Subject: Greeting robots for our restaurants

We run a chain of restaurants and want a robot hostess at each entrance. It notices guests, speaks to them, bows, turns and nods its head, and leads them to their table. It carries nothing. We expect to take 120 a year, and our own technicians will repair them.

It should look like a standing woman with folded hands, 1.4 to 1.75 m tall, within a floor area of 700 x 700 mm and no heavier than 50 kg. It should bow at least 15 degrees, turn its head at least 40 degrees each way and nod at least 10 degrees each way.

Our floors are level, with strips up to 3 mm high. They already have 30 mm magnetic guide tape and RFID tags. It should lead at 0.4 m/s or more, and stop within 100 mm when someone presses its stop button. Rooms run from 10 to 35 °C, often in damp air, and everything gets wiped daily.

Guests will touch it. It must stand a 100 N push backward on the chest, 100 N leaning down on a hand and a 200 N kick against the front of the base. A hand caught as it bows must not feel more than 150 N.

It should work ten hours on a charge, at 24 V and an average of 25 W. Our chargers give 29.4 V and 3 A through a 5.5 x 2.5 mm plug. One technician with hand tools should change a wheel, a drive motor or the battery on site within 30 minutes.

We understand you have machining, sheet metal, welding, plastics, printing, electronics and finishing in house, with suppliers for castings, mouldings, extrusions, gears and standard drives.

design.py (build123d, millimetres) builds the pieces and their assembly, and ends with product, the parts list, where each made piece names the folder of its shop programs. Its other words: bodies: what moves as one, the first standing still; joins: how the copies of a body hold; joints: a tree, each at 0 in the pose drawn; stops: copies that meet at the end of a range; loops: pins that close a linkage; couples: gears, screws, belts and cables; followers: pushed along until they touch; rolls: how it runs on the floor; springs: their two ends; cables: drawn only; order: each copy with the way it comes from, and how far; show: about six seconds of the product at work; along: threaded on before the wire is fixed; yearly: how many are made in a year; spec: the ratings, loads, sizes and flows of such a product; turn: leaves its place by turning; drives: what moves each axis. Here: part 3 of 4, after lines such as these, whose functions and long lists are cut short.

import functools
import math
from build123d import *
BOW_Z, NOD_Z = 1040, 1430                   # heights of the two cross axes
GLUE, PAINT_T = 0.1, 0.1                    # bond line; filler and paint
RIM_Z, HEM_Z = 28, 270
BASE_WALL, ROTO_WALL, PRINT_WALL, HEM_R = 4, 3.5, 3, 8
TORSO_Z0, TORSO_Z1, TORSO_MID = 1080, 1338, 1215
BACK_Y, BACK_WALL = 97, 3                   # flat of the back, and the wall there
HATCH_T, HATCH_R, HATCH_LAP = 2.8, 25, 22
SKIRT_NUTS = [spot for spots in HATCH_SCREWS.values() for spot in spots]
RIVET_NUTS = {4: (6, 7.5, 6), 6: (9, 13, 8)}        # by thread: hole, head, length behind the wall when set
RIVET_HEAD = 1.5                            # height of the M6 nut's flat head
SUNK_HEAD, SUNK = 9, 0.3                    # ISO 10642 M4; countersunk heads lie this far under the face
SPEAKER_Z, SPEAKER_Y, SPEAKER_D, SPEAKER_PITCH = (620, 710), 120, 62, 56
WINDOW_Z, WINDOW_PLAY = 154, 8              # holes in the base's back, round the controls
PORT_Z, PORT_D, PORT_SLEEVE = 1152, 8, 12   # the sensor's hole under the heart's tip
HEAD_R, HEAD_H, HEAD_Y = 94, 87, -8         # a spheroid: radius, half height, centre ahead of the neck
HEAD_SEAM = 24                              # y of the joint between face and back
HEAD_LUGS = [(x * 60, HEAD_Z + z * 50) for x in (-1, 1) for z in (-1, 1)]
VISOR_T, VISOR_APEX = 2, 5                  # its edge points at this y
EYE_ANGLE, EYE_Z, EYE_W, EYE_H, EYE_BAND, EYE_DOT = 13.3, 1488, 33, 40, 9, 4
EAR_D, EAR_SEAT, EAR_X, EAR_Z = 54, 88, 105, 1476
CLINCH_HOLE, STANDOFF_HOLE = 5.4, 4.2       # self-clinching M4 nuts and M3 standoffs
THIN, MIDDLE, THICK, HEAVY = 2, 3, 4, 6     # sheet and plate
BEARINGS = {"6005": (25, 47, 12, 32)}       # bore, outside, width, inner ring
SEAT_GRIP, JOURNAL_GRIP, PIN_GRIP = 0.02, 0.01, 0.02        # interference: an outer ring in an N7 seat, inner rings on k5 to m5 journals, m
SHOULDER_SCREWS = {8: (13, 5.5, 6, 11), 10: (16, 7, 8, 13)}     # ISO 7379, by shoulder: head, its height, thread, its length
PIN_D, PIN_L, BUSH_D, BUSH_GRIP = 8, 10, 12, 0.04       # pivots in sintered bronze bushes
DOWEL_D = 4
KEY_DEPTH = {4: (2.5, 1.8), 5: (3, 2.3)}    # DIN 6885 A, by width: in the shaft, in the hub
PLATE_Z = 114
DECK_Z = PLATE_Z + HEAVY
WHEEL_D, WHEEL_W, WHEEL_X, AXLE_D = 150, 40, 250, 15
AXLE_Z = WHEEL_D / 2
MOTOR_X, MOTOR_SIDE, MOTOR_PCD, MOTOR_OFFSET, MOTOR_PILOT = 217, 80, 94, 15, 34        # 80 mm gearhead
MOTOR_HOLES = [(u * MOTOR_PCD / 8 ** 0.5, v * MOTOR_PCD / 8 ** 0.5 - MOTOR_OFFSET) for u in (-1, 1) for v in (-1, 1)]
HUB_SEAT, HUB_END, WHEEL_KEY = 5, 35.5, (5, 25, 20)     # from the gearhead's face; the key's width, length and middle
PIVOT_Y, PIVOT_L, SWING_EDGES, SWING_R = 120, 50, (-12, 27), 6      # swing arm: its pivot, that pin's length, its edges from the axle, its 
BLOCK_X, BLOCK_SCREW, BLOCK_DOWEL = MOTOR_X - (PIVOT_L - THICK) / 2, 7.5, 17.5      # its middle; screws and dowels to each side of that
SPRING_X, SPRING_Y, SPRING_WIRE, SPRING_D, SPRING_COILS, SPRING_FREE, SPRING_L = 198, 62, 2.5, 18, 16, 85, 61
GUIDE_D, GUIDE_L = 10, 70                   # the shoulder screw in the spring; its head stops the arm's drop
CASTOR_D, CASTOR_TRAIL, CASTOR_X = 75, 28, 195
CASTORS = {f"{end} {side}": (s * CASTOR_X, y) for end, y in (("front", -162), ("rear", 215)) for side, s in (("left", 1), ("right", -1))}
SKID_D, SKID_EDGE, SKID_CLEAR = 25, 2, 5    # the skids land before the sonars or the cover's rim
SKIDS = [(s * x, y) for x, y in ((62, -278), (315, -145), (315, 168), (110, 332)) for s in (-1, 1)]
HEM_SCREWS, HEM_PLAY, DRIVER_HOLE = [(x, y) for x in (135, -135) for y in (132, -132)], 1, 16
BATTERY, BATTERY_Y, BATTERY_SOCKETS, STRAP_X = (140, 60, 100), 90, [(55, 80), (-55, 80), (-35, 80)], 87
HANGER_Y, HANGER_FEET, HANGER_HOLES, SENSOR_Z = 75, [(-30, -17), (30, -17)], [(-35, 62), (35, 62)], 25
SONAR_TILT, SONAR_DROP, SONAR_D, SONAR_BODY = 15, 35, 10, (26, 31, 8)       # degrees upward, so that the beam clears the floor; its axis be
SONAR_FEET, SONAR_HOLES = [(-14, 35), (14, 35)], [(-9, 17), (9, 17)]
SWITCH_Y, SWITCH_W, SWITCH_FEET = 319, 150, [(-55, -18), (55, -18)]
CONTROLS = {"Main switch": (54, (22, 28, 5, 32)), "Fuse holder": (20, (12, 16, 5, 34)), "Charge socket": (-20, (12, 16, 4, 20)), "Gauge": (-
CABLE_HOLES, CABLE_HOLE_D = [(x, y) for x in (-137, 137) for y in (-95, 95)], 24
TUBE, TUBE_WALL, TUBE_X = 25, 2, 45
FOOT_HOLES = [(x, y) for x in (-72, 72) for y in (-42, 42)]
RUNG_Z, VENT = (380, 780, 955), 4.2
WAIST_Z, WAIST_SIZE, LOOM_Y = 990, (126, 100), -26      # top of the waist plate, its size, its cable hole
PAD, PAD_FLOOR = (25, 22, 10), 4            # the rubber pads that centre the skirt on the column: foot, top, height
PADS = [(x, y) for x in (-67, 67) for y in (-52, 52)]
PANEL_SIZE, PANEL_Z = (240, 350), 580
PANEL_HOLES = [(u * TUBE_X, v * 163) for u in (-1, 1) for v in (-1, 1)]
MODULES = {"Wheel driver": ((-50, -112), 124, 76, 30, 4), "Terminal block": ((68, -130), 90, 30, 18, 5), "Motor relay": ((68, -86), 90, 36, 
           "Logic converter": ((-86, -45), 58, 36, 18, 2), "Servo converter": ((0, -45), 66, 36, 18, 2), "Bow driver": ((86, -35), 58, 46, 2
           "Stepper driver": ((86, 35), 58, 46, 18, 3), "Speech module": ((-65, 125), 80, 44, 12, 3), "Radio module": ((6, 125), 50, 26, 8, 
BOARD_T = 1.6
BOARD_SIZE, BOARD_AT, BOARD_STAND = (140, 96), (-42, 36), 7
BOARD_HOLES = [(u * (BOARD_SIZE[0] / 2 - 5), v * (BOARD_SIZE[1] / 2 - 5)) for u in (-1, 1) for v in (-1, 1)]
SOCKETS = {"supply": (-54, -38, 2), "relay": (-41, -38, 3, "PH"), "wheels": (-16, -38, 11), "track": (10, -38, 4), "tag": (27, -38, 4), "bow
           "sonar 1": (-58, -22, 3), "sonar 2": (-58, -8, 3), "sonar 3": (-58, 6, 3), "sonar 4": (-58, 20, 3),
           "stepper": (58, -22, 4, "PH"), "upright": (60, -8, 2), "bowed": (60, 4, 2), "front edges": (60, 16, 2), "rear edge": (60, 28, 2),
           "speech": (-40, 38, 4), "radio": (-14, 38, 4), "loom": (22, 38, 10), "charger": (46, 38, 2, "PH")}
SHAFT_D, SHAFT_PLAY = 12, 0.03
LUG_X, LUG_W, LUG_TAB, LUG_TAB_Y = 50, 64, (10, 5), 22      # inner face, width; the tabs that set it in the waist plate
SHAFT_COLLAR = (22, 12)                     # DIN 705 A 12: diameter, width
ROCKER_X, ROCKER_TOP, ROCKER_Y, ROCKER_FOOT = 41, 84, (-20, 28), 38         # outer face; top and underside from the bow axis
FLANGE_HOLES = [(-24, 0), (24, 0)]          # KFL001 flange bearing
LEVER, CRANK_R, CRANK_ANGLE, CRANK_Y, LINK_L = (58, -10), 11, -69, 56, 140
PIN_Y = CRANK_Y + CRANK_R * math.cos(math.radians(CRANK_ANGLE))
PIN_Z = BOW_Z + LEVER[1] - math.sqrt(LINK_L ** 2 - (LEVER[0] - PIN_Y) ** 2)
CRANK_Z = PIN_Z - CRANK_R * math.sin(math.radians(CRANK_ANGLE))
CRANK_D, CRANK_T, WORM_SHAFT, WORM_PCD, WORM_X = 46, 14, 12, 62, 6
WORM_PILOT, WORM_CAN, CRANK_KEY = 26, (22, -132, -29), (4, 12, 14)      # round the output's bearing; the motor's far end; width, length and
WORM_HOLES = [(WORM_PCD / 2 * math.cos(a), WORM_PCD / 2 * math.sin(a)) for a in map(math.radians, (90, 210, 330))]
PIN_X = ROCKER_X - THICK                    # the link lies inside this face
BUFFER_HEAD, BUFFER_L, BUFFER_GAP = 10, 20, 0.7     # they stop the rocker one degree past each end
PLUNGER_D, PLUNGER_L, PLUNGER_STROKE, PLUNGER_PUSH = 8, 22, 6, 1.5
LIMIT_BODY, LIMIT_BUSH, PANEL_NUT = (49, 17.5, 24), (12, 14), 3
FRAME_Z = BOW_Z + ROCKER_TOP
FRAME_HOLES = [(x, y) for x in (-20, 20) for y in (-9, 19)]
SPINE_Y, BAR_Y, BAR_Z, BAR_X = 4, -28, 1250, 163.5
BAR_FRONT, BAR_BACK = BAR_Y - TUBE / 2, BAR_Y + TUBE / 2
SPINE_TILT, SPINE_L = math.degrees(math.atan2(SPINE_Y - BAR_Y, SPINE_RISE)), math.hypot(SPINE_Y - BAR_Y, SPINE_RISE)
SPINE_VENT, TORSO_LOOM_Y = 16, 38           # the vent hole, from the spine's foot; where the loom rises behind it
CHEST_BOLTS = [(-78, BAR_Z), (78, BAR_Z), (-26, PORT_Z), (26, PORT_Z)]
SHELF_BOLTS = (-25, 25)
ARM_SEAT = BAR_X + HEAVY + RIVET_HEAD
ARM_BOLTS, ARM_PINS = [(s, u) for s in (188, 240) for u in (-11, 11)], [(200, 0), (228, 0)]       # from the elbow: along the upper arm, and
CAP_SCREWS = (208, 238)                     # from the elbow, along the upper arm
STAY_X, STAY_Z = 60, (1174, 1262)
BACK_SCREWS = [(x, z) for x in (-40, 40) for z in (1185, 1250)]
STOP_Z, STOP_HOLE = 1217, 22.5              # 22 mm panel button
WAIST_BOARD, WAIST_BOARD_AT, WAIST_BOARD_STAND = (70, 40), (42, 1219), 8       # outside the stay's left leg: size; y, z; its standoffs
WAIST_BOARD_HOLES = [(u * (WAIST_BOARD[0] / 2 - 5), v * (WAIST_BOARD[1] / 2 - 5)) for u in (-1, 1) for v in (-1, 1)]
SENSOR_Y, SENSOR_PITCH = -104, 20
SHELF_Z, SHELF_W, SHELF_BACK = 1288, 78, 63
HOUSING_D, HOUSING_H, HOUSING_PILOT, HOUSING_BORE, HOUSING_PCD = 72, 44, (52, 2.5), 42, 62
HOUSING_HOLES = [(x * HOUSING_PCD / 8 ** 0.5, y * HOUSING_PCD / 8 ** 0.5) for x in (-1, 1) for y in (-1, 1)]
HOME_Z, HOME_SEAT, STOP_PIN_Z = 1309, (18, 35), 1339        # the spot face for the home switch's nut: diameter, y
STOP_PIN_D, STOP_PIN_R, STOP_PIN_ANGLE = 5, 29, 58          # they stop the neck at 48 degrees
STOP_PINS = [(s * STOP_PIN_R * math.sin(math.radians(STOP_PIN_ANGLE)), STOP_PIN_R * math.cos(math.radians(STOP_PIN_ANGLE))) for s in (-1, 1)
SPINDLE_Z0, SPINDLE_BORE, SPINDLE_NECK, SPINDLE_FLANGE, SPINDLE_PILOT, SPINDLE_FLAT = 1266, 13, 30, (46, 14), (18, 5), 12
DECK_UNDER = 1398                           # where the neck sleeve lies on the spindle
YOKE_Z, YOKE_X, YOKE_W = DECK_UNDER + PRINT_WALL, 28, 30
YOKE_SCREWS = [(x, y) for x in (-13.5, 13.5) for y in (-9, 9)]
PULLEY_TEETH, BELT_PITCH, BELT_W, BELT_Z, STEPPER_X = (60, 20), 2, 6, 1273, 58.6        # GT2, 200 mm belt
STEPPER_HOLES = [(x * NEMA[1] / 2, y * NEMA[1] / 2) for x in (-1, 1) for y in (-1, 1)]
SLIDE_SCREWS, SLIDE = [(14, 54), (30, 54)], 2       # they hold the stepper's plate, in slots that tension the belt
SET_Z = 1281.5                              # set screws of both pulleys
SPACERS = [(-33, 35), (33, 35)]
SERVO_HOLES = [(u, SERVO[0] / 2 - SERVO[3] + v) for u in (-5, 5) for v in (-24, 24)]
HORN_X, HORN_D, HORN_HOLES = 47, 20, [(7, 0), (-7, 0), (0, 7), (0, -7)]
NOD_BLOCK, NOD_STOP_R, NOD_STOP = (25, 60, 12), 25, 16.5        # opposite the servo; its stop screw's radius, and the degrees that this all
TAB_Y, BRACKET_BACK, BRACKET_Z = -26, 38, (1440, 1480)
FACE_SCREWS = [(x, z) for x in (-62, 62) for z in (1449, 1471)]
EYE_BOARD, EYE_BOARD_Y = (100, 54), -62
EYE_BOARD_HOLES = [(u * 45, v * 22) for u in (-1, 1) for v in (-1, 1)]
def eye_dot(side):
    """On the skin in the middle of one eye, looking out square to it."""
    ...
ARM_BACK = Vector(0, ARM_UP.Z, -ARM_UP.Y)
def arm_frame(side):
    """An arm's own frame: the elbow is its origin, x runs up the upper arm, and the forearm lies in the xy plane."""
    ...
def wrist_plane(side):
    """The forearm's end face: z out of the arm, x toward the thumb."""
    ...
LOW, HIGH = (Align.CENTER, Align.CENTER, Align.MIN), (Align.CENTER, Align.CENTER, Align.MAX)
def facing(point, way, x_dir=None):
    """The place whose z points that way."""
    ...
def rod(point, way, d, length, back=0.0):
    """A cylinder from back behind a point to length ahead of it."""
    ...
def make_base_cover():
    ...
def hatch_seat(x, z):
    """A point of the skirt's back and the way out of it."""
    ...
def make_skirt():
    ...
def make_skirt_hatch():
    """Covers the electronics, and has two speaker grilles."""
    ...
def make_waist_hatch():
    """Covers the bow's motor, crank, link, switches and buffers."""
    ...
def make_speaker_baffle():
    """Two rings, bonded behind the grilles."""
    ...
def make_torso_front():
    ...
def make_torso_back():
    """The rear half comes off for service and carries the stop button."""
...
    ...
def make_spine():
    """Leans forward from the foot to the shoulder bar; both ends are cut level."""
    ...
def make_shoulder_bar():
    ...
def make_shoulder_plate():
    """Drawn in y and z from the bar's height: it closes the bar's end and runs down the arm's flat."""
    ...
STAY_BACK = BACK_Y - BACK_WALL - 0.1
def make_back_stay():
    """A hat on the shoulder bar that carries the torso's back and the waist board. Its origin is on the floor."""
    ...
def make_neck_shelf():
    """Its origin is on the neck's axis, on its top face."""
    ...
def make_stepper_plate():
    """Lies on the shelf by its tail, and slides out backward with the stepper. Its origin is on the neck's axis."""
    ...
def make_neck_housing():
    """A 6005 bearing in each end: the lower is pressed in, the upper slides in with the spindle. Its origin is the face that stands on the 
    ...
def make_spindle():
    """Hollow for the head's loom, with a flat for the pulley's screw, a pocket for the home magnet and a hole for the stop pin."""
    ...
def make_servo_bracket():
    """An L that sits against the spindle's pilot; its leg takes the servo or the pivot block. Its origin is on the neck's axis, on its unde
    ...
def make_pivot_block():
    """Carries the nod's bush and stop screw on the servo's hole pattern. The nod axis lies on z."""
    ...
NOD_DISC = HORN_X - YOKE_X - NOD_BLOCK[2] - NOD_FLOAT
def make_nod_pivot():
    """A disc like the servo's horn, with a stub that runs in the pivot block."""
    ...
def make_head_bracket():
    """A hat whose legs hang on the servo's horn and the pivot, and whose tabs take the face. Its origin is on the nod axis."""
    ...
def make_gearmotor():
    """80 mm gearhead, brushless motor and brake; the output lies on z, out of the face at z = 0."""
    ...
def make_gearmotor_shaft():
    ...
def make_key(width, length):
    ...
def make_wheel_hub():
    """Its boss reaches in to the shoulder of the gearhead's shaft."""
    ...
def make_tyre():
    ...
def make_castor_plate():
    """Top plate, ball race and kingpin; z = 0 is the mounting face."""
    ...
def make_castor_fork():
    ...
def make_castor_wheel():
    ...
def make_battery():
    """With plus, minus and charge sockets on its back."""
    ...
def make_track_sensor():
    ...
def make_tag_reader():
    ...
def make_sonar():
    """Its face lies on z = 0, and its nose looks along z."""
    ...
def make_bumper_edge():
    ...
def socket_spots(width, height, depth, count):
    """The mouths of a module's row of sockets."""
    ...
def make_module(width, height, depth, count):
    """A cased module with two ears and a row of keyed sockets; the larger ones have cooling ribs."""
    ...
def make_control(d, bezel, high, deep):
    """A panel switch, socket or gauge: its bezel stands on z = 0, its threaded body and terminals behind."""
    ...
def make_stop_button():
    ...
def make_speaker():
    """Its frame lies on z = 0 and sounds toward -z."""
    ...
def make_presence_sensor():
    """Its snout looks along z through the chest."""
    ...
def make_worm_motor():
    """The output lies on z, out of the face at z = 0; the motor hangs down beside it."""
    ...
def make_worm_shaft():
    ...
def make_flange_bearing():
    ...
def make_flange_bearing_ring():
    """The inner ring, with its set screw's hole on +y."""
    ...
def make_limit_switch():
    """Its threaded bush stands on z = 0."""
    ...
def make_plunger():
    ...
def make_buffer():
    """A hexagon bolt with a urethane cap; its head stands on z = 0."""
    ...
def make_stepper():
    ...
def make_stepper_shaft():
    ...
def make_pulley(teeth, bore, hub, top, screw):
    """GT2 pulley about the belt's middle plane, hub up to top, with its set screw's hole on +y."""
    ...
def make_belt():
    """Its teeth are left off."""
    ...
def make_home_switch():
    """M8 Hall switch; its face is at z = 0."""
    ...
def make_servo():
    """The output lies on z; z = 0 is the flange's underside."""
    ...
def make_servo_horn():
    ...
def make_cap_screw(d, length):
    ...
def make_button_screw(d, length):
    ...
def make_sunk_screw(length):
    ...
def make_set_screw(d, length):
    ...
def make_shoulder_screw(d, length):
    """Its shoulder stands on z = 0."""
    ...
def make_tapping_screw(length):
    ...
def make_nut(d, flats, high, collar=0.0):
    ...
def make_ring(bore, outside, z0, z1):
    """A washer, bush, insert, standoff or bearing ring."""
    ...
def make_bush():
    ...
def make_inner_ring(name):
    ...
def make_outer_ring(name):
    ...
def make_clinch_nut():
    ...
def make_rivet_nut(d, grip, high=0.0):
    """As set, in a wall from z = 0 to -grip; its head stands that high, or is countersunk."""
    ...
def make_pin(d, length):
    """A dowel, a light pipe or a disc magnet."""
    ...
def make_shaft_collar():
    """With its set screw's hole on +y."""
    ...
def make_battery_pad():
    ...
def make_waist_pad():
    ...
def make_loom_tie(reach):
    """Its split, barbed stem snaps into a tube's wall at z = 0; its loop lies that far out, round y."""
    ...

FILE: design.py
def make_spacer():
    """Hexagon spacer M4 x 50, male and female."""
    with BuildPart() as part:
        with BuildSketch():
            RegularPolygon(3.5, 6, major_radius=False)
        extrude(amount=TORSO_Z1 - SHELF_Z)
        Cylinder(2, 8, align=HIGH)
        add(rod((0, 0, TORSO_Z1 - SHELF_Z), (0, 0, -1), 4, 10), mode=Mode.SUBTRACT)
    return part.part


def make_grommet(plate):
    d = CABLE_HOLE_D
    return turned([(d - 5, -1), (d + 1.6, -1), (d + 1.6, 0), (d, 0), (d, plate), (d + 4, plate), (d + 4, plate + 1.5), (d - 5, plate + 1.5)])


# ================================================================ places
LEFT, RIGHT, FRONT, BACK, UP, DOWN = (1, 0, 0), (-1, 0, 0), (0, -1, 0), (0, 1, 0), (0, 0, 1), (0, 0, -1)
SIDES = (1, -1)                             # left, right


def sideways(x, y, z, side=1):
    """The place whose z points to that side and whose y points up."""
    return facing((x, y, z), (side, 0, 0), (0, side, 0))


def endways(x, y, z, way=1):
    """The place whose z points back (1) or forward (-1) and whose y points up."""
    return facing((x, y, z), (0, way, 0), (-way, 0, 0))


def above(spots, z):
    return [Pos(x, y, z) for x, y in spots]


def beneath(spots, z):
    return [Pos(x, y, z) * Rot(180, 0, 0) for x, y in spots]


def behind(spots, y, way=1):
    return [endways(x, y, z, way) for x, z in spots]


def on(places, spots, z=0.0):
    return [place * Pos(u, v, z) for place in places for u, v in spots]


def radial(place, r, z):
    """On a piece's +y side, pointing outward."""
    return place * Pos(0, r, z) * Rot(-90, 0, 0)


def on_axles(x):
    return [sideways(side * x, 0, AXLE_Z, side) for side in SIDES]


def key_place(place, shaft, width, length, middle):
    return radial(place, shaft / 2 - KEY_DEPTH[width][0], middle) * Rot(0, 0, 90)


def module_place(name):
    return PANEL * Pos(*MODULES[name][0], MIDDLE)


def module(name):
    return make_module(*MODULES[name][1:])


def control_place(name):
    return endways(CONTROLS[name][0], SWITCH_Y, WINDOW_Z)


def control_nuts(*names):
    return [endways(CONTROLS[name][0], SWITCH_Y - THIN, WINDOW_Z, -1) for name in names]


WASHER_T = 1.6
BLOCKS = [sideways(side * BLOCK_X, PIVOT_Y, AXLE_Z, side) for side in SIDES]
SONAR_SEATS, EDGE_SEATS = ([place * seat for place in places] for places, seat in ((SONAR_PLACES, SONAR_SEAT), (BRACKETS, EDGE_SEAT)))
PANEL = endways(0, TUBE / 2, PANEL_Z)
PANEL_BOLTS = sorted((u, PANEL_Z + v) for u, v in PANEL_HOLES)[::-1]
BAR_BOLTS = [*((x, BAR_Z) for x in SHELF_BOLTS), *CHEST_BOLTS[:2]]
BOARD = PANEL * Pos(*BOARD_AT, MIDDLE + BOARD_STAND)
FLANGES = [sideways(side * PIN_X, 0, BOW_Z, -side) for side in SIDES]
FLANGE_RINGS = [flange * Rot(0, 0, side * 45) for flange, side in zip(FLANGES, SIDES)]
SHAFT_COLLARS = [sideways(side * (LUG_X + HEAVY), 0, BOW_Z, side) for side in SIDES]
WORM = sideways(WORM_X, CRANK_Y, CRANK_Z)
CRANK = sideways(PIN_X - PIN_L - CRANK_T, CRANK_Y, CRANK_Z) * Rot(0, 0, CRANK_ANGLE + 180)
CRANK_SCREW = radial(CRANK * Rot(0, 0, 180), (WORM_SHAFT - SHAFT_PLAY) / 2 + 16, CRANK_T / 2)
WORM_OUTPUT = WORM * Rot(0, 0, CRANK_ANGLE + 90)
LINK_X, LEVER_PIN = PIN_X - PIN_L / 2, (LEVER[0], BOW_Z + LEVER[1])
LINK = facing((LINK_X - HEAVY / 2, PIN_Y, PIN_Z), LEFT, (0, LEVER_PIN[0] - PIN_Y, LEVER_PIN[1] - PIN_Z))
LIMIT_Z = WAIST_Z - HEAVY - PANEL_NUT
PLUNGER_TOPS = [(x, y, BOW_Z - ROCKER_FOOT + free) for (x, y), free in zip(LIMITS, (0, PLUNGER_PUSH))]       # the rear one is pressed
SPINE = Pos(0, SPINE_Y, FRAME_Z + THICK) * Rot(SPINE_TILT, 0, 0)
SPINE_TIE = SPINE * endways(0, TUBE / 2, SPINE_VENT)
COLUMN_TIES = [endways(0, way * TUBE / 2, z, way) for way, z in zip((1, -1), RUNG_Z[1:])]
NECK_BEARINGS = [Pos(0, 0, SHELF_Z - HOUSING_PILOT[1]), Pos(0, 0, SHELF_Z + HOUSING_H - BEARINGS["6005"][2])]
STEPPER = facing((STEPPER_X, 0, SHELF_Z + MIDDLE), DOWN, BACK)
PULLEYS = [Pos(0, 0, BELT_Z), Pos(STEPPER_X, 0, BELT_Z) * Rot(0, 0, -90)]
HOME = endways(0, BEARINGS["6005"][0] / 2 + 1, HOME_Z)
NOD_DRIVE, NOD_IDLER = (sideways(side * YOKE_X, 0, NOD_Z, side) for side in SIDES)
EYES = endways(0, EYE_BOARD_Y, EYE_Z, -1)
PRESENCE = endways(0, SENSOR_Y, PORT_Z, -1)
JUNCTION = sideways(STAY_X + WAIST_BOARD_STAND, *WAIST_BOARD_AT)
SPEAKERS = [endways(0, SPEAKER_Y, z, -1) for z in SPEAKER_Z]
HATCH_SEATS = [facing(*hatch_seat(x, z)) for x, z in SKIRT_NUTS]
HATCH_GRIP, CAP_GRIP = ROTO_WALL + 0.1, ROTO_WALL + 0.3     # these nuts close on a hollow face
CAP_SEATS = [facing(cap_screw_seat(side, along), ARM_BACK, LEFT) for side in SIDES for along in CAP_SCREWS]


def square(pitch):
    return [(u * pitch / 2, v * pitch / 2) for u in (-1, 1) for v in (-1, 1)]


def placed(places, piece):
    return [place * piece for place in places]

if __name__ == "__main__":
    assembly = Compound(children=[
        Pos(0, 0, PLATE_Z) * make_chassis_plate(),  # Chassis plate-1
        *placed([*above(CABLE_HOLES, PLATE_Z), Pos(0, LOOM_Y, WAIST_Z - HEAVY)], make_grommet(HEAVY)),  # Grommet
        *placed(above(SKIDS, SKID_CLEAR), make_skid()),  # Skid
        *placed(above(SKIDS, DECK_Z), make_cap_screw(8, 25)),  # Skid screw
        *placed(BLOCKS, make_bearing_block()),  # Bearing block
        *placed([place * Pos(0, 0, s * (PIVOT_L - THICK - PIN_L) / 2) for place in BLOCKS for s in (-1, 1)], make_bush()),  # Swing bush
        *placed(above(beside_blocks(BLOCK_DOWEL), PLATE_Z - 10), make_pin(DOWEL_D, 16)),  # Block dowel
        *placed(above(beside_blocks(BLOCK_SCREW), DECK_Z), make_cap_screw(6, 20)),  # Block screw
        Pos(MOTOR_X, 0, AXLE_Z) * make_left_swing_arm(),  # Left swing arm-1
        Pos(-MOTOR_X, 0, AXLE_Z) * make_right_swing_arm(),  # Right swing arm-1
        *placed([sideways(side * MOTOR_X, PIVOT_Y, AXLE_Z, -side) for side in SIDES], make_shoulder_screw(PIN_D, PIVOT_L)),  # Swing pin
        *placed([sideways(side * (MOTOR_X + THICK), PIVOT_Y, AXLE_Z, side) for side in SIDES], make_nut(6, 10, 5.2)),  # Swing pin nut
        *placed(above(SPRINGS, PLATE_Z - SPRING_L), make_wheel_spring()),  # Wheel spring
        *placed(beneath(SPRINGS, PLATE_Z), make_shoulder_screw(GUIDE_D, GUIDE_L)),  # Guide screw
        *placed(on_axles(MOTOR_X), make_gearmotor()),  # Gearmotor
        *placed(on_axles(MOTOR_X), make_gearmotor_shaft()),  # Gearmotor shaft
        *placed(on(on_axles(MOTOR_X), MOTOR_HOLES, THICK), make_cap_screw(5, 16)),  # Gearmotor screw
        *placed([key_place(place, AXLE_D, *WHEEL_KEY) for place in on_axles(MOTOR_X)], make_key(*WHEEL_KEY[:2])),  # Wheel key
        *placed(on_axles(WHEEL_X), make_wheel_hub()),  # Wheel hub
        *placed(on_axles(WHEEL_X), make_tyre()),  # Tyre
        *placed(on_axles(MOTOR_X + HUB_END), make_ring(6.4, 18, 0, WASHER_T)),  # Axle washer
        *placed(on_axles(MOTOR_X + HUB_END + WASHER_T), make_cap_screw(6, 16)),  # Axle screw
        *placed(above(CASTORS.values(), PLATE_Z), make_castor_plate()),  # Castor plate
        *placed(above(CASTORS.values(), PLATE_Z), make_castor_fork()),  # Castor fork
        *placed([sideways(x, y + CASTOR_TRAIL, CASTOR_D / 2) for x, y in CASTORS.values()], make_castor_wheel()),  # Castor wheel
        *placed(beneath(CASTOR_SCREWS, PLATE_Z - 3), make_cap_screw(6, 10)),  # Castor screw
        *placed(HANGERS, make_sensor_hanger()),  # Sensor hanger
        *placed(beneath(HANGER_SCREWS, PLATE_Z - THIN), make_cap_screw(4, 8)),  # Hanger screw
        HANGERS[0] * make_track_sensor(),  # Track sensor-1
        HANGERS[1] * make_tag_reader(),  # Tag reader-1
        *placed([hanger * place for hanger in HANGERS for place in behind(HANGER_HOLES, -THIN, -1)], make_cap_screw(4, 10)),  # Sensor screw
        *placed(BRACKETS, make_sonar_bracket()),  # Sonar bracket
        *placed(beneath(SONAR_SCREWS, PLATE_Z - THICK), make_cap_screw(6, 10)),  # Sonar bracket screw
        *placed(SONAR_SEATS, make_sonar()),  # Sonar
        *placed([place * Rot(180, 0, 0) for place in on(SONAR_SEATS, SONAR_HOLES, -SONAR_BODY[2])], make_cap_screw(3, 12)),  # Sonar screw
        *placed(EDGE_SEATS, make_bumper_edge()),  # Bumper edge
        *placed(POSTS, make_cover_post()),  # Cover post
        *placed(above(POST_SCREWS, DECK_Z + MIDDLE), make_cap_screw(4, 8)),  # Post screw
        Pos(0, BATTERY_Y, DECK_Z) * make_battery_tray(),  # Battery tray-1
        Pos(0, BATTERY_Y, DECK_Z + THIN) * make_battery(),  # Battery-1
        Pos(0, BATTERY_Y, DECK_Z + THIN + BATTERY[2]) * make_battery_pad(),  # Battery pad-1
        Pos(0, BATTERY_Y, DECK_Z + THIN) * make_battery_strap(),  # Battery strap-1
        *placed(above(STRAP_SCREWS, DECK_Z + 2 * THIN), make_cap_screw(4, 10)),  # Strap screw
        Pos(0, SWITCH_Y, DECK_Z) * make_switch_plate(),  # Switch plate-1
        *placed(above(SWITCH_SCREWS, DECK_Z + THIN), make_cap_screw(4, 8)),  # Switch plate screw
        control_place("Main switch") * make_control(*CONTROLS["Main switch"][1]),  # Main switch-1
        control_place("Fuse holder") * make_control(*CONTROLS["Fuse holder"][1]),  # Fuse holder-1
        control_place("Charge socket") * make_control(*CONTROLS["Charge socket"][1]),  # Charge socket-1
        control_place("Gauge") * make_control(*CONTROLS["Gauge"][1]),  # Gauge-1
        *placed([*control_nuts("Main switch", "Gauge"), endways(0, BACK_Y - BACK_WALL, STOP_Z, -1)], make_nut(22, 26, 4)),  # Large panel nut
        *placed([*control_nuts("Fuse holder", "Charge socket"), *above(LIMITS, LIMIT_Z), *above(LIMITS, WAIST_Z)], make_nut(12, 15, PANEL_NUT)),  # Small panel nut

        Pos(0, 0, DECK_Z) * make_column_foot(),  # Column foot-1
        *placed([Pos(side * TUBE_X, 0, DECK_Z + HEAVY) for side in SIDES], make_column_tube()),  # Column tube
        *placed([facing((-RUNG_L / 2, 0, z), LEFT, UP) for z in RUNG_Z], make_rung()),  # Rung
        *placed([*behind(PANEL_BOLTS, -TUBE / 2), *behind(BAR_BOLTS, BAR_FRONT)], make_sleeve()),  # Sleeve
        Pos(0, 0, WAIST_Z - HEAVY) * make_waist_plate(),  # Waist plate-1
        *placed([sideways(x, 0, BOW_Z) for x in (LUG_X, -LUG_X - HEAVY)], make_bow_lug()),  # Bow lug
        WORM * make_worm_plate(),  # Worm plate-1
        *placed(above(FOOT_HOLES, DECK_Z + HEAVY), make_cap_screw(8, 25)),  # Column screw
        *placed(beneath(FOOT_HOLES, PLATE_Z), make_nut(8, 13, 6.8, 2.4)),  # Column nut
        *placed(above(PADS, WAIST_Z), make_waist_pad()),  # Waist pad
        *placed(above(PADS, WAIST_Z + PAD_FLOOR), make_cap_screw(4, 10)),  # Pad screw
        *placed(COLUMN_TIES, make_loom_tie(-LOOM_Y - TUBE / 2)),  # Column tie
        PANEL * make_electronics_panel(),  # Electronics panel-1
        *placed(on([PANEL], PANEL_HOLES, MIDDLE), make_cap_screw(6, 35)),  # Panel screw
        *placed(behind(PANEL_BOLTS, -TUBE / 2, -1), make_nut(6, 10, 5.2, 1.8)),  # Panel nut
        module_place("Wheel driver") * module("Wheel driver"),  # Wheel driver-1
        module_place("Terminal block") * module("Terminal block"),  # Terminal block-1
        module_place("Motor relay") * module("Motor relay"),  # Motor relay-1
        module_place("Logic converter") * module("Logic converter"),  # Logic converter-1
        module_place("Servo converter") * module("Servo converter"),  # Servo converter-1
        module_place("Bow driver") * module("Bow driver"),  # Bow driver-1
        module_place("Stepper driver") * module("Stepper driver"),  # Stepper driver-1
        module_place("Speech module") * module("Speech module"),  # Speech module-1
        module_place("Radio module") * module("Radio module"),  # Radio module-1
        *placed(on([PANEL], MODULE_SCREWS, MIDDLE + 2), make_cap_screw(3, 6)),  # Module screw
        *placed(on([PANEL], STANDOFFS), make_ring(3, STANDOFF_HOLE, 0, MIDDLE + BOARD_STAND)),  # Standoff
        BOARD * make_controller_board(),  # Controller board-1
        *placed(on([BOARD], BOARD_HOLES, BOARD_T), make_cap_screw(3, 6)),  # Board screw

        sideways(0, 0, BOW_Z) * make_bow_shaft(),  # Bow shaft-1
        *placed(SHAFT_COLLARS, make_shaft_collar()),  # Shaft collar
        *placed([radial(collar, (SHAFT_D - SHAFT_PLAY) / 2 + 6, SHAFT_COLLAR[1] / 2) for collar in SHAFT_COLLARS], make_set_screw(6, 6)),  # Shaft screw
        *placed([sideways(x, 0, BOW_Z) for x in (PIN_X, -ROCKER_X)], make_rocker_cheek()),  # Rocker cheek
        Pos(0, 0, FRAME_Z - HEAVY) * make_rocker_top(),  # Rocker top-1
        *placed(FLANGES, make_flange_bearing()),  # Flange bearing
        *placed(FLANGE_RINGS, make_flange_bearing_ring()),  # Flange bearing ring
        *placed([radial(ring_place, (SHAFT_D - SHAFT_PLAY) / 2 + 5, 16) for ring_place in FLANGE_RINGS], make_set_screw(4, 5)),  # Ring screw
        *placed([place * Rot(180, 0, 0) for place in on(FLANGES, FLANGE_HOLES, -THICK)], make_button_screw(6, 20)),  # Flange screw
        *placed(on(FLANGES, FLANGE_HOLES, 5.5), make_nut(6, 10, 5.2, 1.8)),  # Flange nut
        WORM * make_worm_motor(),  # Worm motor-1
        WORM_OUTPUT * make_worm_shaft(),  # Worm shaft-1
        key_place(WORM_OUTPUT, WORM_SHAFT, *CRANK_KEY) * make_key(*CRANK_KEY[:2]),  # Crank key-1
        *placed(on([WORM], WORM_HOLES, HEAVY), make_cap_screw(5, 16)),  # Worm motor screw
        CRANK * make_crank(),  # Crank-1
        CRANK_SCREW * make_set_screw(5, 16),  # Crank screw-1
        LINK * make_link(),  # Link-1
        *placed(on([LINK], [(0, 0), (LINK_L, 0)], HEAVY / 2), make_bush()),  # Link bush
        *placed([sideways(PIN_X - PIN_L, PIN_Y, PIN_Z), sideways(PIN_X, *LEVER_PIN, -1)], make_shoulder_screw(PIN_D, PIN_L)),  # Link pin
        sideways(ROCKER_X, *LEVER_PIN) * make_nut(6, 10, 5.2),  # Link pin nut-1
        *placed(above(BUFFERS, BOW_Z - ROCKER_FOOT - BUFFER_GAP - BUFFER_HEAD), make_buffer()),  # Buffer
        *placed(beneath(BUFFERS, WAIST_Z - HEAVY), make_nut(6, 10, 5.2)),  # Buffer nut
        *placed(above(LIMITS, LIMIT_Z), make_limit_switch()),  # Limit switch
        *placed([Pos(top) for top in PLUNGER_TOPS], make_plunger()),  # Plunger

        Location() * make_base_cover(),  # Base cover-1
        Location() * make_skirt(),  # Skirt-1
        *placed(beneath(HEM_SCREWS, HEM_Z), make_rivet_nut(6, ROTO_WALL, BASE_WALL)),  # Hem nut
        *placed(beneath(HEM_SCREWS, HEM_Z - BASE_WALL - MIDDLE), make_cap_screw(6, 20)),  # Hem screw
        Location() * make_skirt_hatch(),  # Skirt hatch-1
        Location() * make_waist_hatch(),  # Waist hatch-1
        *placed(HATCH_SEATS, make_rivet_nut(4, HATCH_GRIP)),  # Hatch insert
        *placed(on(HATCH_SEATS, [(0, 0)], HATCH_T + GLUE - SUNK - 0.02), make_sunk_screw(12)),  # Hatch screw
        Location() * make_speaker_baffle(),  # Speaker baffle-1
        *placed(SPEAKERS, make_speaker()),  # Speaker
        *placed(on(SPEAKERS, square(SPEAKER_PITCH), 2.5), make_tapping_screw(9.5)),  # Speaker screw

        Pos(0, 0, FRAME_Z) * make_frame_foot(),  # Frame foot-1
        SPINE * make_spine(),  # Spine-1
        SPINE_TIE * make_loom_tie(27),  # Spine tie-1
        facing((-BAR_X, BAR_Y, BAR_Z), LEFT, UP) * make_shoulder_bar(),  # Shoulder bar-1
        *placed([sideways(x, 0, BAR_Z) for x in (BAR_X, -BAR_X - HEAVY)], make_shoulder_plate()),  # Shoulder plate
        *placed(above(FRAME_HOLES, FRAME_Z + THICK), make_cap_screw(6, 10)),  # Frame screw
        *placed([sideways(side * BAR_X, y, z, side) for side in SIDES for y, z in on_shoulder(ARM_PINS)], make_pin(DOWEL_D, 16)),  # Arm dowel
        arm_frame(1).location * make_left_arm(),  # Left arm-1
        arm_frame(-1).location * make_right_arm(),  # Right arm-1
        *placed([sideways(side * ARM_SEAT, y, z, -side) for side in SIDES for y, z in on_shoulder(ARM_BOLTS)], make_rivet_nut(6, ROTO_WALL, RIVET_HEAD)),  # Arm nut
        *placed([sideways(side * BAR_X, y, z, -side) for side in SIDES for y, z in on_shoulder(ARM_BOLTS)], make_cap_screw(6, 20)),  # Arm screw
        wrist_plane(1).location * make_left_hand(),  # Left hand-1
        wrist_plane(-1).location * make_right_hand(),  # Right hand-1
        Location() * make_left_cap(),  # Left cap-1
        Location() * make_right_cap(),  # Right cap-1
        *placed(CAP_SEATS, make_rivet_nut(4, CAP_GRIP)),  # Cap insert
        *placed(on(CAP_SEATS, [(0, 0)], 4), make_button_screw(4, 16)),  # Cap screw
        Location() * make_torso_front(),  # Torso front-1
        Location() * make_heart_border(),  # Heart border-1
        Location() * make_chest_carrier(),  # Chest carrier-1
        *placed(behind(CHEST_BOLTS, BAR_FRONT), make_ring(6, 7, -10, 0)),  # Chest insert
        *placed(behind(CHEST_BOLTS[:2], BAR_BACK + THIN), make_cap_screw(6, 35)),  # Upper chest screw
        *placed(behind(CHEST_BOLTS[2:], BAR_FRONT + THICK), make_cap_screw(6, 12)),  # Lower chest screw
        PRESENCE * make_presence_sensor(),  # Presence sensor-1
        *placed(behind([(side * SENSOR_PITCH / 2, PORT_Z) for side in SIDES], SENSOR_Y + 2), make_tapping_screw(9.5)),  # Presence screw
        Location() * make_back_stay(),  # Back stay-1
        *placed(behind(BACK_SCREWS, STAY_BACK - THIN, -1), make_clinch_nut()),  # Stay nut
        *placed(on([JUNCTION], WAIST_BOARD_HOLES, -WAIST_BOARD_STAND), make_ring(3, STANDOFF_HOLE, 0, WAIST_BOARD_STAND)),  # Stay standoff
        JUNCTION * make_waist_board(),  # Waist board-1
        *placed(on([JUNCTION], WAIST_BOARD_HOLES, BOARD_T), make_cap_screw(3, 6)),  # Waist board screw
        Location() * make_torso_back(),  # Torso back-1
        *placed(behind(BACK_SCREWS, BACK_Y + PAINT_T), make_button_screw(4, 8)),  # Back screw
        endways(0, BACK_Y + PAINT_T, STOP_Z) * make_stop_button(),  # Stop button-1

        Pos(0, 0, SHELF_Z) * make_neck_shelf(),  # Neck shelf-1
        *placed(behind(BAR_BOLTS[:2], BAR_FRONT - MIDDLE, -1), make_cap_screw(6, 35)),  # Shelf screw
        *placed(behind(BAR_BOLTS[:2], BAR_BACK), make_nut(6, 10, 5.2, 1.8)),  # Shelf nut
        Pos(0, 0, SHELF_Z) * make_neck_housing(),  # Neck housing-1
        *placed(beneath(HOUSING_HOLES, SHELF_Z - MIDDLE), make_cap_screw(4, 12)),  # Housing screw
        *placed(NECK_BEARINGS, make_outer_ring("6005")),  # Neck bearing outer
        *placed(NECK_BEARINGS, make_inner_ring("6005")),  # Neck bearing inner
        *placed(above(STOP_PINS, SHELF_Z + HOUSING_H - 10), make_pin(STOP_PIN_D, 20)),  # Stop pin
        Pos(0, 0, SPINDLE_Z0) * make_spindle(),  # Spindle-1
        endways(0, SPINDLE_BORE / 2, STOP_PIN_Z) * make_pin(STOP_PIN_D, 26),  # Spindle pin-1
        endways(0, (BEARINGS["6005"][0] + JOURNAL_GRIP) / 2 - 2.4, HOME_Z) * make_pin(4, 2),  # Home magnet-1
        HOME * make_home_switch(),  # Home switch-1
        endways(0, HOME_SEAT[1], HOME_Z) * make_nut(8, 13, 4),  # Home switch nut-1
        Pos(0, 0, SHELF_Z) * make_stepper_plate(),  # Stepper plate-1
        *placed(beneath(SLIDE_SCREWS, SHELF_Z - MIDDLE), make_cap_screw(4, 8)),  # Slide screw
        STEPPER * make_stepper(),  # Stepper-1
        STEPPER * make_stepper_shaft(),  # Stepper shaft-1
        *placed(on([STEPPER], STEPPER_HOLES, MIDDLE), make_cap_screw(3, 8)),  # Stepper screw
        PULLEYS[0] * make_pulley(PULLEY_TEETH[0], 25.04, 34, SHELF_Z - HOUSING_PILOT[1] - BELT_Z, 4),  # Neck pulley-1
        PULLEYS[1] * make_pulley(PULLEY_TEETH[1], 5, 16, SET_Z - BELT_Z + 3, 3),  # Stepper pulley-1
        radial(PULLEYS[0], SPINDLE_FLAT + 5, SET_Z - BELT_Z) * make_set_screw(4, 5),  # Neck pulley screw-1
        radial(PULLEYS[1], 2 + 6, SET_Z - BELT_Z) * make_set_screw(3, 6),  # Stepper pulley screw-1
        Pos(0, 0, BELT_Z) * make_belt(),  # Belt-1
        *placed(above(SPACERS, SHELF_Z), make_spacer()),  # Collar spacer
        *placed(beneath(SPACERS, SHELF_Z - MIDDLE), make_nut(4, 7, 3.2, 1.8)),  # Spacer nut
        Location() * make_collar(),  # Collar-1
        *placed(above(SPACERS, TORSO_Z1 + 4), make_button_screw(4, 10)),  # Collar screw

        Pos(0, 0, DECK_UNDER) * make_neck_sleeve(),  # Neck sleeve-1
        *placed([Pos(0, 0, YOKE_Z) * Rot(0, 0, turn) for turn in (0, 180)], make_servo_bracket()),  # Servo bracket
        *placed(above(YOKE_SCREWS, YOKE_Z + MIDDLE), make_cap_screw(4, 12)),  # Yoke screw
        NOD_DRIVE * make_servo(),  # Servo-1
        NOD_DRIVE * make_servo_horn(),  # Servo horn-1
        *placed(on([NOD_DRIVE], SERVO_HOLES, 2.5), make_cap_screw(3, 6)),  # Servo screw
        NOD_IDLER * make_pivot_block(),  # Pivot block-1
        *placed(on([NOD_IDLER], SERVO_HOLES, NOD_BLOCK[2]), make_cap_screw(3, 16)),  # Pivot block screw
        NOD_IDLER * Pos(0, 0, NOD_BLOCK[2] + 0.2 - PIN_L / 2) * make_bush(),  # Nod bush-1
        sideways(NOD_DISC - HORN_X, 0, NOD_Z, -1) * make_nod_pivot(),  # Nod pivot-1
        NOD_IDLER * Pos(0, NOD_STOP_R, NOD_BLOCK[2]) * make_shoulder_screw(PIN_D, PIN_L),  # Nod stop-1
        Pos(0, 0, NOD_Z) * make_head_bracket(),  # Head bracket-1
        *placed(on([NOD_DRIVE, NOD_IDLER], HORN_HOLES, HORN_X + THIN - YOKE_X), make_cap_screw(3, 6)),  # Horn screw
        Location() * make_face_shell(),  # Face shell-1
        *placed(behind(FACE_SCREWS, TAB_Y), make_ring(4, 5, -8, 0)),  # Face insert
        *placed(behind(FACE_SCREWS, TAB_Y + THIN), make_cap_screw(4, 10)),  # Face screw
        Location() * make_visor(),  # Visor-1
        *placed([Pos(0, HEAD_Y) * Rot(0, 0, side * EYE_ANGLE) * Pos(0, -HEAD_Y) for side in SIDES], make_eye_ring()),  # Eye ring
        *placed([eye_dot(side).offset(-2 * VISOR_T).location for side in SIDES], make_pin(EYE_DOT, 2 * VISOR_T)),  # Eye dot
        *placed([sideways(side * EAR_SEAT, HEAD_Y, EAR_Z, side) for side in SIDES], make_ear()),  # Ear
        EYES * make_eye_board(),  # Eye board-1
        *placed([place * Rot(180, 0, 0) for place in on([EYES], EYE_BOARD_HOLES)], make_tapping_screw(9.5)),  # Eye board screw
        Location() * make_head_back(),  # Head back-1
        *placed(behind(HEAD_LUGS, HEAD_SEAM), make_ring(3, 4, -6, 0)),  # Head insert
        *placed(behind(HEAD_LUGS, HEAD_SEAM + 4), make_cap_screw(3, 10)),  # Head screw
    ])


# ================================================================ the product
WHITE, ORANGE, BLACK, ZINC, ALU = "white paint", "#e8821e paint", "black plastic", "zinc steel", "aluminium"
FRAME_PAINT, STEEL, SHEET_ALU, BAR_ALU = "dark grey paint", "mild steel S235", "aluminium 5052-H32", "aluminium 6061-T6"


def made(material, finish, *names):
    return {name: {"folder": name.lower().replace(" ", "_"), "material": material, "finish": finish} for name in names}


def standard(kind, *names):
    return {name: {"bought": kind} for name in names}


def unit(kind, material, finish, grams, *threads):
    return {"bought": kind, "material": material, "finish": finish, "grams": grams, **({"threads": list(threads)} if threads else {})}


def thread(d, start, end, male=False, pitch=None):
    return {"male": male, "d": d, "pitch": pitch or {3: 0.5, 4: 0.7, 5: 0.8, 6: 1, 8: 1.25}[d], "from": list(start), "to": list(end)}


def tapped(d, spots, top, bottom):
    return [thread(d, (u, v, top), (u, v, bottom)) for u, v in spots]

def shoulder_screw(d, length, grams):
    _, _, size, long = SHOULDER_SCREWS[d]
    return unit(f"shoulder screw ISO 7379, {d} x {length}, M{size}", "steel", "blackened steel", grams, thread(size, (0, 0, 0), (0, 0, -long), True))


def rivet_nut(d, head, grip, grams):
    return {**unit(f"blind rivet nut M{d} with {head}", "steel", ZINC, grams, thread(d, (0, 0, -grip - 1), (0, 0, -grip - RIVET_NUTS[d][2]))), "set": True}


def each(name, count, first=1):
    return [f"{name}-{k}" for k in range(first, first + count)]


def joined(kind, copies, host):
    """Each copy to one host, or in equal shares to several."""
    hosts = [host] if isinstance(host, str) else host
    return [[copy, hosts[k * len(hosts) // len(copies)], kind] for k, copy in enumerate(copies)]


def put(copies, way=None, travel=30, **words):
    return {"put": [copies] if isinstance(copies, str) else copies, **({"from": list(Vector(way)), "travel": travel} if way is not None else {}), **words}


def group(name, *steps):
    return {"group": name, "steps": list(steps)}


def out_of(place):
    return Plane(place).z_dir


def hinge(name, on_body, moves, at, axis, **words):
    return {"name": name, "type": "hinge", "on": on_body, "moves": moves, "at": list(at), "axis": list(axis), **words}


GEARMOTOR = "brushless gear motor 24 V 60 W 3.8 A, gearbox 50:1, with Hall sensors and spring-applied brake, 450 N radial load"
WORM_MOTOR = "worm gear motor 24 V 30 W 2.2 A, 8 N m at 15 rpm, self-locking, output in ball bearings for 1000 N radial load"
STEPPER_MOTOR, SERVO_MOTOR = "stepper motor NEMA 17, 1.2 A, 0.4 N m", "standard servo 6 V 2.5 A, 3 N m stall, steel gears, two ball bearings, with disc horn"
CASTOR, WHEEL, FLANGE = "swivel castor 75 mm, 50 kg", "drive wheel 150 x 40, bore 15 with keyway", "flange bearing KFL001"
MICROSWITCH = "panel-mount plunger switch M12, 24 V 5 A, 5.5 overtravel"
BUSH = unit("sintered bronze bush 8 x 12 x 10", "bronze", "bronze", 4)
PANEL_THREAD = {d: thread(d, (0, 0, 0), (0, 0, -12), True, 1) for d in (12, 22)}

PIECES = {
    **made("ABS", ORANGE, "Base cover"), **made("ABS", WHITE, "Skirt hatch", "Waist hatch", "Torso front", "Torso back"),
    **made("PP", WHITE, "Skirt"),       # flame-treated and primed with an adhesion promoter before it is painted
    **made("PA6", WHITE, "Left arm", "Right arm"),
    **made("ASA", WHITE, "Face shell", "Head back", "Neck sleeve", "Left hand", "Right hand"), **made("ASA", ORANGE, "Collar", "Left cap", "Right cap", "Ear"),
    **made("PA12", ORANGE, "Heart border"), **made("ABS", BLACK, "Chest carrier", "Speaker baffle"),
    **made("resin", "#0c0c0e plastic", "Visor"), **made("resin", "#ff2a1a plastic", "Eye ring"),
    **made(STEEL, FRAME_PAINT, "Chassis plate", "Column foot", "Column tube", "Rung", "Waist plate", "Bow lug", "Worm plate", "Frame foot", "Spine", "Shoulder bar", "Shoulder plate",
           "Rocker cheek", "Rocker top", "Sleeve"),
    **made(STEEL, ZINC, "Left swing arm", "Right swing arm", "Sonar bracket", "Cover post", "Battery tray", "Battery strap", "Link", "Crank", "Neck shelf", "Stepper plate", "Nod pivot"),
    **made("steel C45", ZINC, "Bow shaft"), **made("spring steel", "steel", "Wheel spring"), **made("acetal (POM)", BLACK, "Skid"),
    **made(SHEET_ALU, ALU, "Sensor hanger", "Switch plate", "Electronics panel", "Back stay", "Servo bracket", "Head bracket"),
    **made(BAR_ALU, ALU, "Bearing block", "Pivot block", "Neck housing", "Spindle"),
    **made("FR4", "green plastic", "Controller board", "Waist board"), **made("FR4", BLACK, "Eye board"),

    "Gearmotor": unit(GEARMOTOR, "aluminium", "black paint", 1870, *tapped(5, MOTOR_HOLES, 0, -16)),
    "Gearmotor shaft": unit(GEARMOTOR, "steel", "steel", 85, *tapped(6, [(0, 0)], HUB_END - 0.5, HUB_END - 17.5)),
    "Swing bush": BUSH, "Swing pin": shoulder_screw(PIN_D, PIVOT_L, 27), "Guide screw": shoulder_screw(GUIDE_D, GUIDE_L, 58),
    "Wheel hub": unit(WHEEL, "aluminium", ALU, 330), "Tyre": unit(WHEEL, "rubber", "black rubber", 230),
    "Castor plate": unit(CASTOR, "steel", ZINC, 130), "Castor fork": unit(CASTOR, "steel", ZINC, 170), "Castor wheel": unit(CASTOR, "PA6", "grey plastic", 110),
    "Battery": unit("lithium battery pack 24 V 12 Ah, with protection board and thermistor", "ABS", "blue plastic", 1700),
    "Battery pad": unit("self-adhesive EPDM foam strip 120 x 30 x 3", "foam", "black rubber", 1),
    "Track sensor": unit("magnetic track sensor, 16 points, 5 V 0.1 A", "aluminium", BLACK, 200, *(thread(4, (x, 0, z), (x, 11, z)) for x, z in HANGER_HOLES)),
    "Tag reader": unit("RFID tag reader 5 V 0.15 A", "ABS", BLACK, 130, *(thread(4, (x, 0, z), (x, 11, z)) for x, z in HANGER_HOLES)),
    "Sonar": unit("ultrasonic range sensor 120 kHz, 30 degree beam, 5 V 15 mA", "ABS", BLACK, 12),
    "Bumper edge": unit("self-adhesive switching edge 25 x 8 x 50, with a lead at each end, 5 V", "rubber", "black rubber", 8),
    "Main switch": unit("latching main switch 22 mm, 24 V 20 A", "stainless steel", "chrome", 35, PANEL_THREAD[22]),
    "Fuse holder": unit("panel fuse holder with slotted cap and fuse 15 A", "PA6", BLACK, 8, PANEL_THREAD[12]),
    "Charge socket": unit("push-in DC charging socket 5.5 x 2.5, 29.4 V 3 A, with an isolated break contact", "brass", "chrome", 10, PANEL_THREAD[12]),
    "Gauge": unit("battery gauge 22 mm, 24 V", "PC", BLACK, 15, PANEL_THREAD[22]),
    "Stop button": unit("latching mushroom stop button 22 mm, normally closed, 24 V 5 A", "PC", "red plastic", 40, PANEL_THREAD[22]),
    "Large panel nut": unit("panel nut M22 x 1", "brass", "chrome", 6, thread(22, (0, 0, 0), (0, 0, 4), pitch=1)),
    "Small panel nut": unit("panel nut M12 x 1", "brass", "chrome", 2, thread(12, (0, 0, 0), (0, 0, 3), pitch=1)),
    "Wheel driver": unit("two-channel brushless motor driver 24 V 2 x 8 A, with brake, speed, current and alarm outputs", "aluminium", "black paint", 280),
    "Terminal block": unit("distribution terminal block 24 V 30 A, its two small outlets fused 3 A", "PA6", "grey plastic", 50),
    "Motor relay": unit("relay module 24 V 30 A, coil 5 V 0.18 A, four outlets, three of them fused 5 A", "PA6", BLACK, 70),
    "Logic converter": unit("DC-DC converter 24 V to 5 V 3 A", "aluminium", ALU, 55),
    "Servo converter": unit("DC-DC converter 24 V to 6 V 5 A", "aluminium", ALU, 55),
    "Bow driver": unit("H-bridge motor driver 24 V 5 A, with current output", "aluminium", "black paint", 70),
    "Stepper driver": unit("stepper driver 24 V 2 A", "aluminium", "black paint", 65),
    "Speech module": unit("speech module with amplifier, 5 V 2 x 3 W", "ABS", BLACK, 35),
    "Radio module": unit("Wi-Fi serial module 5 V 0.25 A", "ABS", BLACK, 12),
    "Speaker": unit("loudspeaker 66 mm, 4 ohm 5 W", "steel", BLACK, 90),
    "Presence sensor": unit("time-of-flight range sensor, 8 x 8 zones over 60 degrees, with microphone, 5 V 80 mA", "ABS", BLACK, 6),
    "Flange bearing": unit(FLANGE, "zinc", ALU, 45), "Flange bearing ring": unit(FLANGE, "steel", "steel", 25, thread(4, (0, 11, 16), (0, SHAFT_D / 2, 16))),
    "Shaft collar": unit("set collar DIN 705 A 12", "steel", ZINC, 23, thread(6, (0, SHAFT_COLLAR[0] / 2, SHAFT_COLLAR[1] / 2), (0, SHAFT_D / 2, SHAFT_COLLAR[1] / 2))),
    "Worm motor": unit(WORM_MOTOR, "aluminium", ALU, 1200, *tapped(5, WORM_HOLES, 0, -12)), "Worm shaft": unit(WORM_MOTOR, "steel", "steel", 35),
    "Link bush": BUSH, "Link pin": shoulder_screw(PIN_D, PIN_L, 11), "Nod bush": BUSH, "Nod stop": shoulder_screw(PIN_D, PIN_L, 11),
    "Buffer": unit("stop bolt M6 x 20 with urethane cap", "steel", ZINC, 9, thread(6, (0, 0, 0), (0, 0, -BUFFER_L), True)),
    "Waist pad": unit("screw-on rubber foot 25 x 10, with a steel washer moulded in", "rubber", "black rubber", 6),
    "Limit switch": unit(MICROSWITCH, "PBT", BLACK, 32, thread(12, (0, 0, 0), (0, 0, LIMIT_BUSH[1]), True, 1)), "Plunger": unit(MICROSWITCH, "stainless steel", "steel", 8),
    "Stepper": unit(STEPPER_MOTOR, "steel", "black paint", 260, *tapped(3, STEPPER_HOLES, 0, -6.5)), "Stepper shaft": unit(STEPPER_MOTOR, "steel", "steel", 6),
    "Neck pulley": unit("GT2 pulley, 60 teeth, bore 25", "aluminium", ALU, 25, thread(4, (0, 17, SET_Z - BELT_Z), (0, 12.5, SET_Z - BELT_Z))),
    "Stepper pulley": unit("GT2 pulley, 20 teeth, bore 5", "aluminium", ALU, 6, thread(3, (0, 8, SET_Z - BELT_Z), (0, 2.5, SET_Z - BELT_Z))),
    "Belt": unit("GT2 toothed belt 200 x 6", "rubber", "black rubber", 2),
    "Home switch": unit("Hall proximity switch M8, 5 V", "brass", "chrome", 12, thread(8, (0, 0, 0), (0, 0, 32), True, 1)),
    "Servo": unit(SERVO_MOTOR, "aluminium", "black paint", 72), "Servo horn": unit(SERVO_MOTOR, "aluminium", ALU, 5, *tapped(3, HORN_HOLES, HORN_X - YOKE_X, HORN_X - YOKE_X - 4.5)),
    "Collar spacer": unit("hexagon spacer M4 x 50, male and female", "steel", ZINC, 16, thread(4, (0, 0, 0), (0, 0, -8), True), thread(4, (0, 0, 50), (0, 0, 40))),
    "Crank key": unit("parallel key DIN 6885 A 4 x 4 x 12", "steel", "steel", 1.4), "Wheel key": unit("parallel key DIN 6885 A 5 x 5 x 25", "steel", "steel", 4.7),
    "Axle washer": unit("large washer ISO 7093, 6", "steel", ZINC, 2.8), "Eye dot": unit("red light pipe 4 x 4", "PC", "#ff2a1a plastic", 0.06),
    "Hem nut": rivet_nut(6, "4 mm spacer head", ROTO_WALL, 7), "Arm nut": rivet_nut(6, "flat head", ROTO_WALL, 5),
    "Hatch insert": rivet_nut(4, "countersunk head", HATCH_GRIP, 1.3), "Cap insert": rivet_nut(4, "countersunk head", CAP_GRIP, 1.3),
    "Column tie": unit("push-mount cable tie for a 4.2 hole", "PA6", BLACK, 0.8), "Spine tie": unit("stand-off push-mount cable tie for a 4.2 hole", "PA6", BLACK, 1),
    "Grommet": unit("rubber grommet for a 24 hole in 6 mm plate", "rubber", "black rubber", 2),

    **standard("BEARING 6005", "Neck bearing outer", "Neck bearing inner"),
    **standard("ISO4762 M3x6", "Module screw", "Board screw", "Waist board screw", "Servo screw", "Horn screw"), **standard("ISO4762 M3x8", "Stepper screw"),
    **standard("ISO4762 M3x10", "Head screw"), **standard("ISO4762 M3x12", "Sonar screw"), **standard("ISO4762 M3x16", "Pivot block screw"),
    **standard("ISO4762 M4x8", "Post screw", "Hanger screw", "Switch plate screw", "Slide screw"),
    **standard("ISO4762 M4x10", "Sensor screw", "Strap screw", "Pad screw", "Face screw"), **standard("ISO4762 M4x12", "Housing screw", "Yoke screw"),
    **standard("ISO4762 M5x16", "Gearmotor screw", "Worm motor screw"), **standard("ISO4762 M6x10", "Castor screw", "Sonar bracket screw", "Frame screw"),
    **standard("ISO4762 M6x12", "Lower chest screw"), **standard("ISO4762 M6x16", "Axle screw"), **standard("ISO4762 M6x20", "Block screw", "Hem screw", "Arm screw"),
    **standard("ISO4762 M6x35", "Upper chest screw", "Shelf screw", "Panel screw"), **standard("ISO4762 M8x25", "Skid screw", "Column screw"),
    **standard("ISO7380 M4x8", "Back screw"), **standard("ISO7380 M4x10", "Collar screw"), **standard("ISO7380 M4x16", "Cap screw"), **standard("ISO7380 M6x20", "Flange screw"),
    **standard("ISO10642 M4x12", "Hatch screw"), **standard("ISO4026 M3x6", "Stepper pulley screw"), **standard("ISO4026 M4x5", "Ring screw", "Neck pulley screw"),
    **standard("ISO4026 M5x16", "Crank screw"), **standard("ISO4026 M6x6", "Shaft screw"), **standard("TAPPING 2.9x9.5", "Eye board screw", "Speaker screw", "Presence screw"),
    **standard("ISO4032 M6", "Link pin nut", "Swing pin nut", "Buffer nut"), **standard("ISO4035 M8x1", "Home switch nut"),
    **standard("ISO10511 M4", "Spacer nut"), **standard("ISO7040 M6", "Flange nut", "Shelf nut", "Panel nut"), **standard("ISO7040 M8", "Column nut"),
    **standard("CLINCH M4", "Stay nut"), **standard("STANDOFF M3x10", "Standoff"), **standard("STANDOFF M3x8", "Stay standoff"),
    **standard("INSERT M3x6", "Head insert"), **standard("INSERT M4x8", "Face insert"), **standard("INSERT M6x10", "Chest insert"),
    **standard("ISO2338 4x16", "Arm dowel", "Block dowel"), **standard("ISO2338 5x20", "Stop pin"), **standard("ISO2338 5x26", "Spindle pin"), **standard("MAGNET 4x2", "Home magnet"),
}
DRIVES = [(1, 1, "left"), (2, -1, "right")]     # copy, side, name


def drive_bodies(k, name):
    return {f"{name} swing arm": [f"{name.title()} swing arm-1", f"Gearmotor-{k}", f"Swing pin-{k}", f"Swing pin nut-{k}", *each("Gearmotor screw", 4, 4 * k - 3)],
            f"{name} wheel": [f"{piece}-{k}" for piece in ("Wheel hub", "Tyre", "Gearmotor shaft", "Wheel key", "Axle washer", "Axle screw")]}


def ones(*names):
    return [f"{name}-1" for name in names]


def sets(counts):
    return [copy for name, count in counts.items() for copy in each(name, count)]


BODIES = {
    "chassis": ["Chassis plate-1"], **drive_bodies(1, "left"), **drive_bodies(2, "right"),
    **{f"{name} {body}": [f"Castor {piece}-{k}"] for k, name in enumerate(CASTORS, 1) for body, piece in (("fork", "fork"), ("roller", "wheel"))},
    "crank": ones("Crank", "Worm shaft", "Crank key", "Crank screw", "Link pin"), "link": ones("Link", "Link bush"), "link roller": ["Link bush-2"],
    "torso": [*ones("Rocker top", "Link pin nut", "Frame foot", "Spine", "Spine tie", "Shoulder bar", "Left arm", "Right arm", "Left hand", "Right hand", "Left cap", "Right cap", "Torso front",
                    "Heart border", "Chest carrier", "Presence sensor", "Back stay", "Waist board", "Torso back", "Stop button", "Neck shelf", "Neck housing", "Home switch",
                    "Home switch nut", "Stepper plate", "Stepper", "Belt", "Collar"), "Link pin-2", "Large panel nut-3", *each("Sleeve", 4, 5),
              *sets({"Flange bearing": 2, "Flange screw": 4, "Flange nut": 4, "Rocker cheek": 2, "Shoulder plate": 2, "Frame screw": 4, "Arm dowel": 4, "Arm nut": 8, "Arm screw": 8,
                     "Cap insert": 4, "Cap screw": 4, "Chest insert": 4, "Upper chest screw": 2, "Lower chest screw": 2, "Presence screw": 2, "Stay nut": 4, "Stay standoff": 4,
                     "Waist board screw": 4, "Back screw": 4, "Shelf screw": 2, "Shelf nut": 2, "Housing screw": 4, "Neck bearing outer": 2, "Stop pin": 2, "Stepper screw": 4,
                     "Slide screw": 2, "Collar spacer": 2, "Spacer nut": 2, "Collar screw": 2})],
    "upright plunger": ["Plunger-1"], "bowed plunger": ["Plunger-2"],
    "rotor": ones("Stepper shaft", "Stepper pulley", "Stepper pulley screw"),
    "neck": [*ones("Spindle", "Spindle pin", "Home magnet", "Neck pulley", "Neck pulley screw", "Neck sleeve", "Servo", "Pivot block", "Nod bush", "Nod stop"),
             *sets({"Neck bearing inner": 2, "Servo bracket": 2, "Yoke screw": 4, "Servo screw": 4, "Pivot block screw": 4})],
    "head": [*ones("Head bracket", "Servo horn", "Nod pivot", "Face shell", "Visor", "Eye board", "Head back"),
             *sets({"Horn screw": 8, "Face insert": 4, "Face screw": 4, "Eye ring": 2, "Eye dot": 2, "Ear": 2, "Eye board screw": 4, "Head insert": 4, "Head screw": 4})],
}

ARMS = ["Left arm-1", "Right arm-1"]
JOINS = [
    *(join for tube in each("Column tube", 2) for join in joined("weld", ["Column foot-1", "Waist plate-1", *each("Rung", 3)], tube)),
    *joined("weld", [*each("Bow lug", 2), "Worm plate-1"], "Waist plate-1"), ["Worm plate-1", "Rung-3", "weld"], *joined("weld", each("Rocker cheek", 2), "Rocker top-1"),
    *joined("weld", each("Sleeve", 4), each("Column tube", 2)),
    ["Spine-1", "Frame foot-1", "weld"], *joined("weld", ["Spine-1", *each("Shoulder plate", 2), *each("Sleeve", 4, 5)], "Shoulder bar-1"),
    *joined("press", each("Swing bush", 4), each("Bearing block", 2)), *joined("press", each("Block dowel", 4), each("Bearing block", 2)),
    *joined("press", ["Neck bearing outer-1", *each("Stop pin", 2)], "Neck housing-1"), *joined("press", [*each("Neck bearing inner", 2), "Spindle pin-1"], "Spindle-1"),
    *joined("press", [*each("Stay nut", 4), *each("Stay standoff", 4)], "Back stay-1"), *joined("press", each("Standoff", 4), "Electronics panel-1"),
    ["Link bush-1", "Link-1", "press"], ["Nod bush-1", "Pivot block-1", "press"], *joined("press", each("Arm dowel", 4), each("Shoulder plate", 2)),
    *joined("stake", [*each("Hem nut", 4), *each("Hatch insert", 8)], "Skirt-1"), *joined("stake", each("Arm nut", 8), ARMS), *joined("stake", each("Cap insert", 4), ARMS),
    *joined("press", each("Chest insert", 4), "Chest carrier-1"), *joined("press", [*each("Face insert", 4), *each("Head insert", 4)], "Face shell-1"),
    *joined("snap", each("Column tie", 2), each("Rung", 2, 2)), ["Spine tie-1", "Spine-1", "snap"],
    ["Speaker baffle-1", "Skirt hatch-1", "glue"], *joined("glue", ["Heart border-1", "Chest carrier-1"], "Torso front-1"), ["Home magnet-1", "Spindle-1", "glue"],
    ["Battery pad-1", "Battery strap-1", "glue"], *joined("glue", each("Bumper edge", 8), each("Sonar bracket", 8)), *joined("glue", ["Left hand-1", "Right hand-1"], ARMS),
    *joined("glue", ["Visor-1", *each("Ear", 2)], "Face shell-1"), *joined("glue", [*each("Eye ring", 2), *each("Eye dot", 2)], "Visor-1"),
]


# ---------------------------------------------------------------- cables
def cable(d, *route, finish="black rubber"):
    """Straight runs between corners, rounded to 3.5 diameters; a body's name says what carries the corners after it."""
    body, corners = "chassis", []
    for item in route:
        if isinstance(item, str):
            body = item
        else:
            corners.append((body, Vector(item)))
    ways = [(b - a).normalized() for (_, a), (_, b) in zip(corners, corners[1:])]
    through = [(*corners[0], ways[0])]
    for (body, corner), a, b in zip(corners[1:], ways, ways[1:]):
        back = 3.5 * d * math.tan(math.radians(a.get_angle(b)) / 2)
        through += [(body, corner - a * back, a), (body, corner + b * back, b)] if back > 1 else [(body, corner, (a + b).normalized())]
    through.append((*corners[-1], ways[-1]))
    return {"d": d, "finish": finish, "through": [[body, [round(v, 2) for v in point], [round(v, 3) for v in way]] for body, point, way in through]}


def at(place, *point):
    return (place * Pos(*point)).position


def socket(name, k=0):
    """A socket on the panel: the k-th of a module, or one of the controller board."""
    if name in MODULES:
        return at(module_place(name), socket_spots(*MODULES[name][1:])[k])
    return at(BOARD, *SOCKETS[name][:2], BOARD_T)


def into(mouth, y):
    """The last corner before a socket that faces back or forward, and its mouth."""
    return [(mouth.X, y, mouth.Z), mouth]


def patch(d, start, end, y):
    return cable(d, *into(start, y)[::-1], *into(end, y))


def terminal(name, dz=0.0):
    return at(control_place(name), 0, dz, -CONTROLS[name][1][-1])
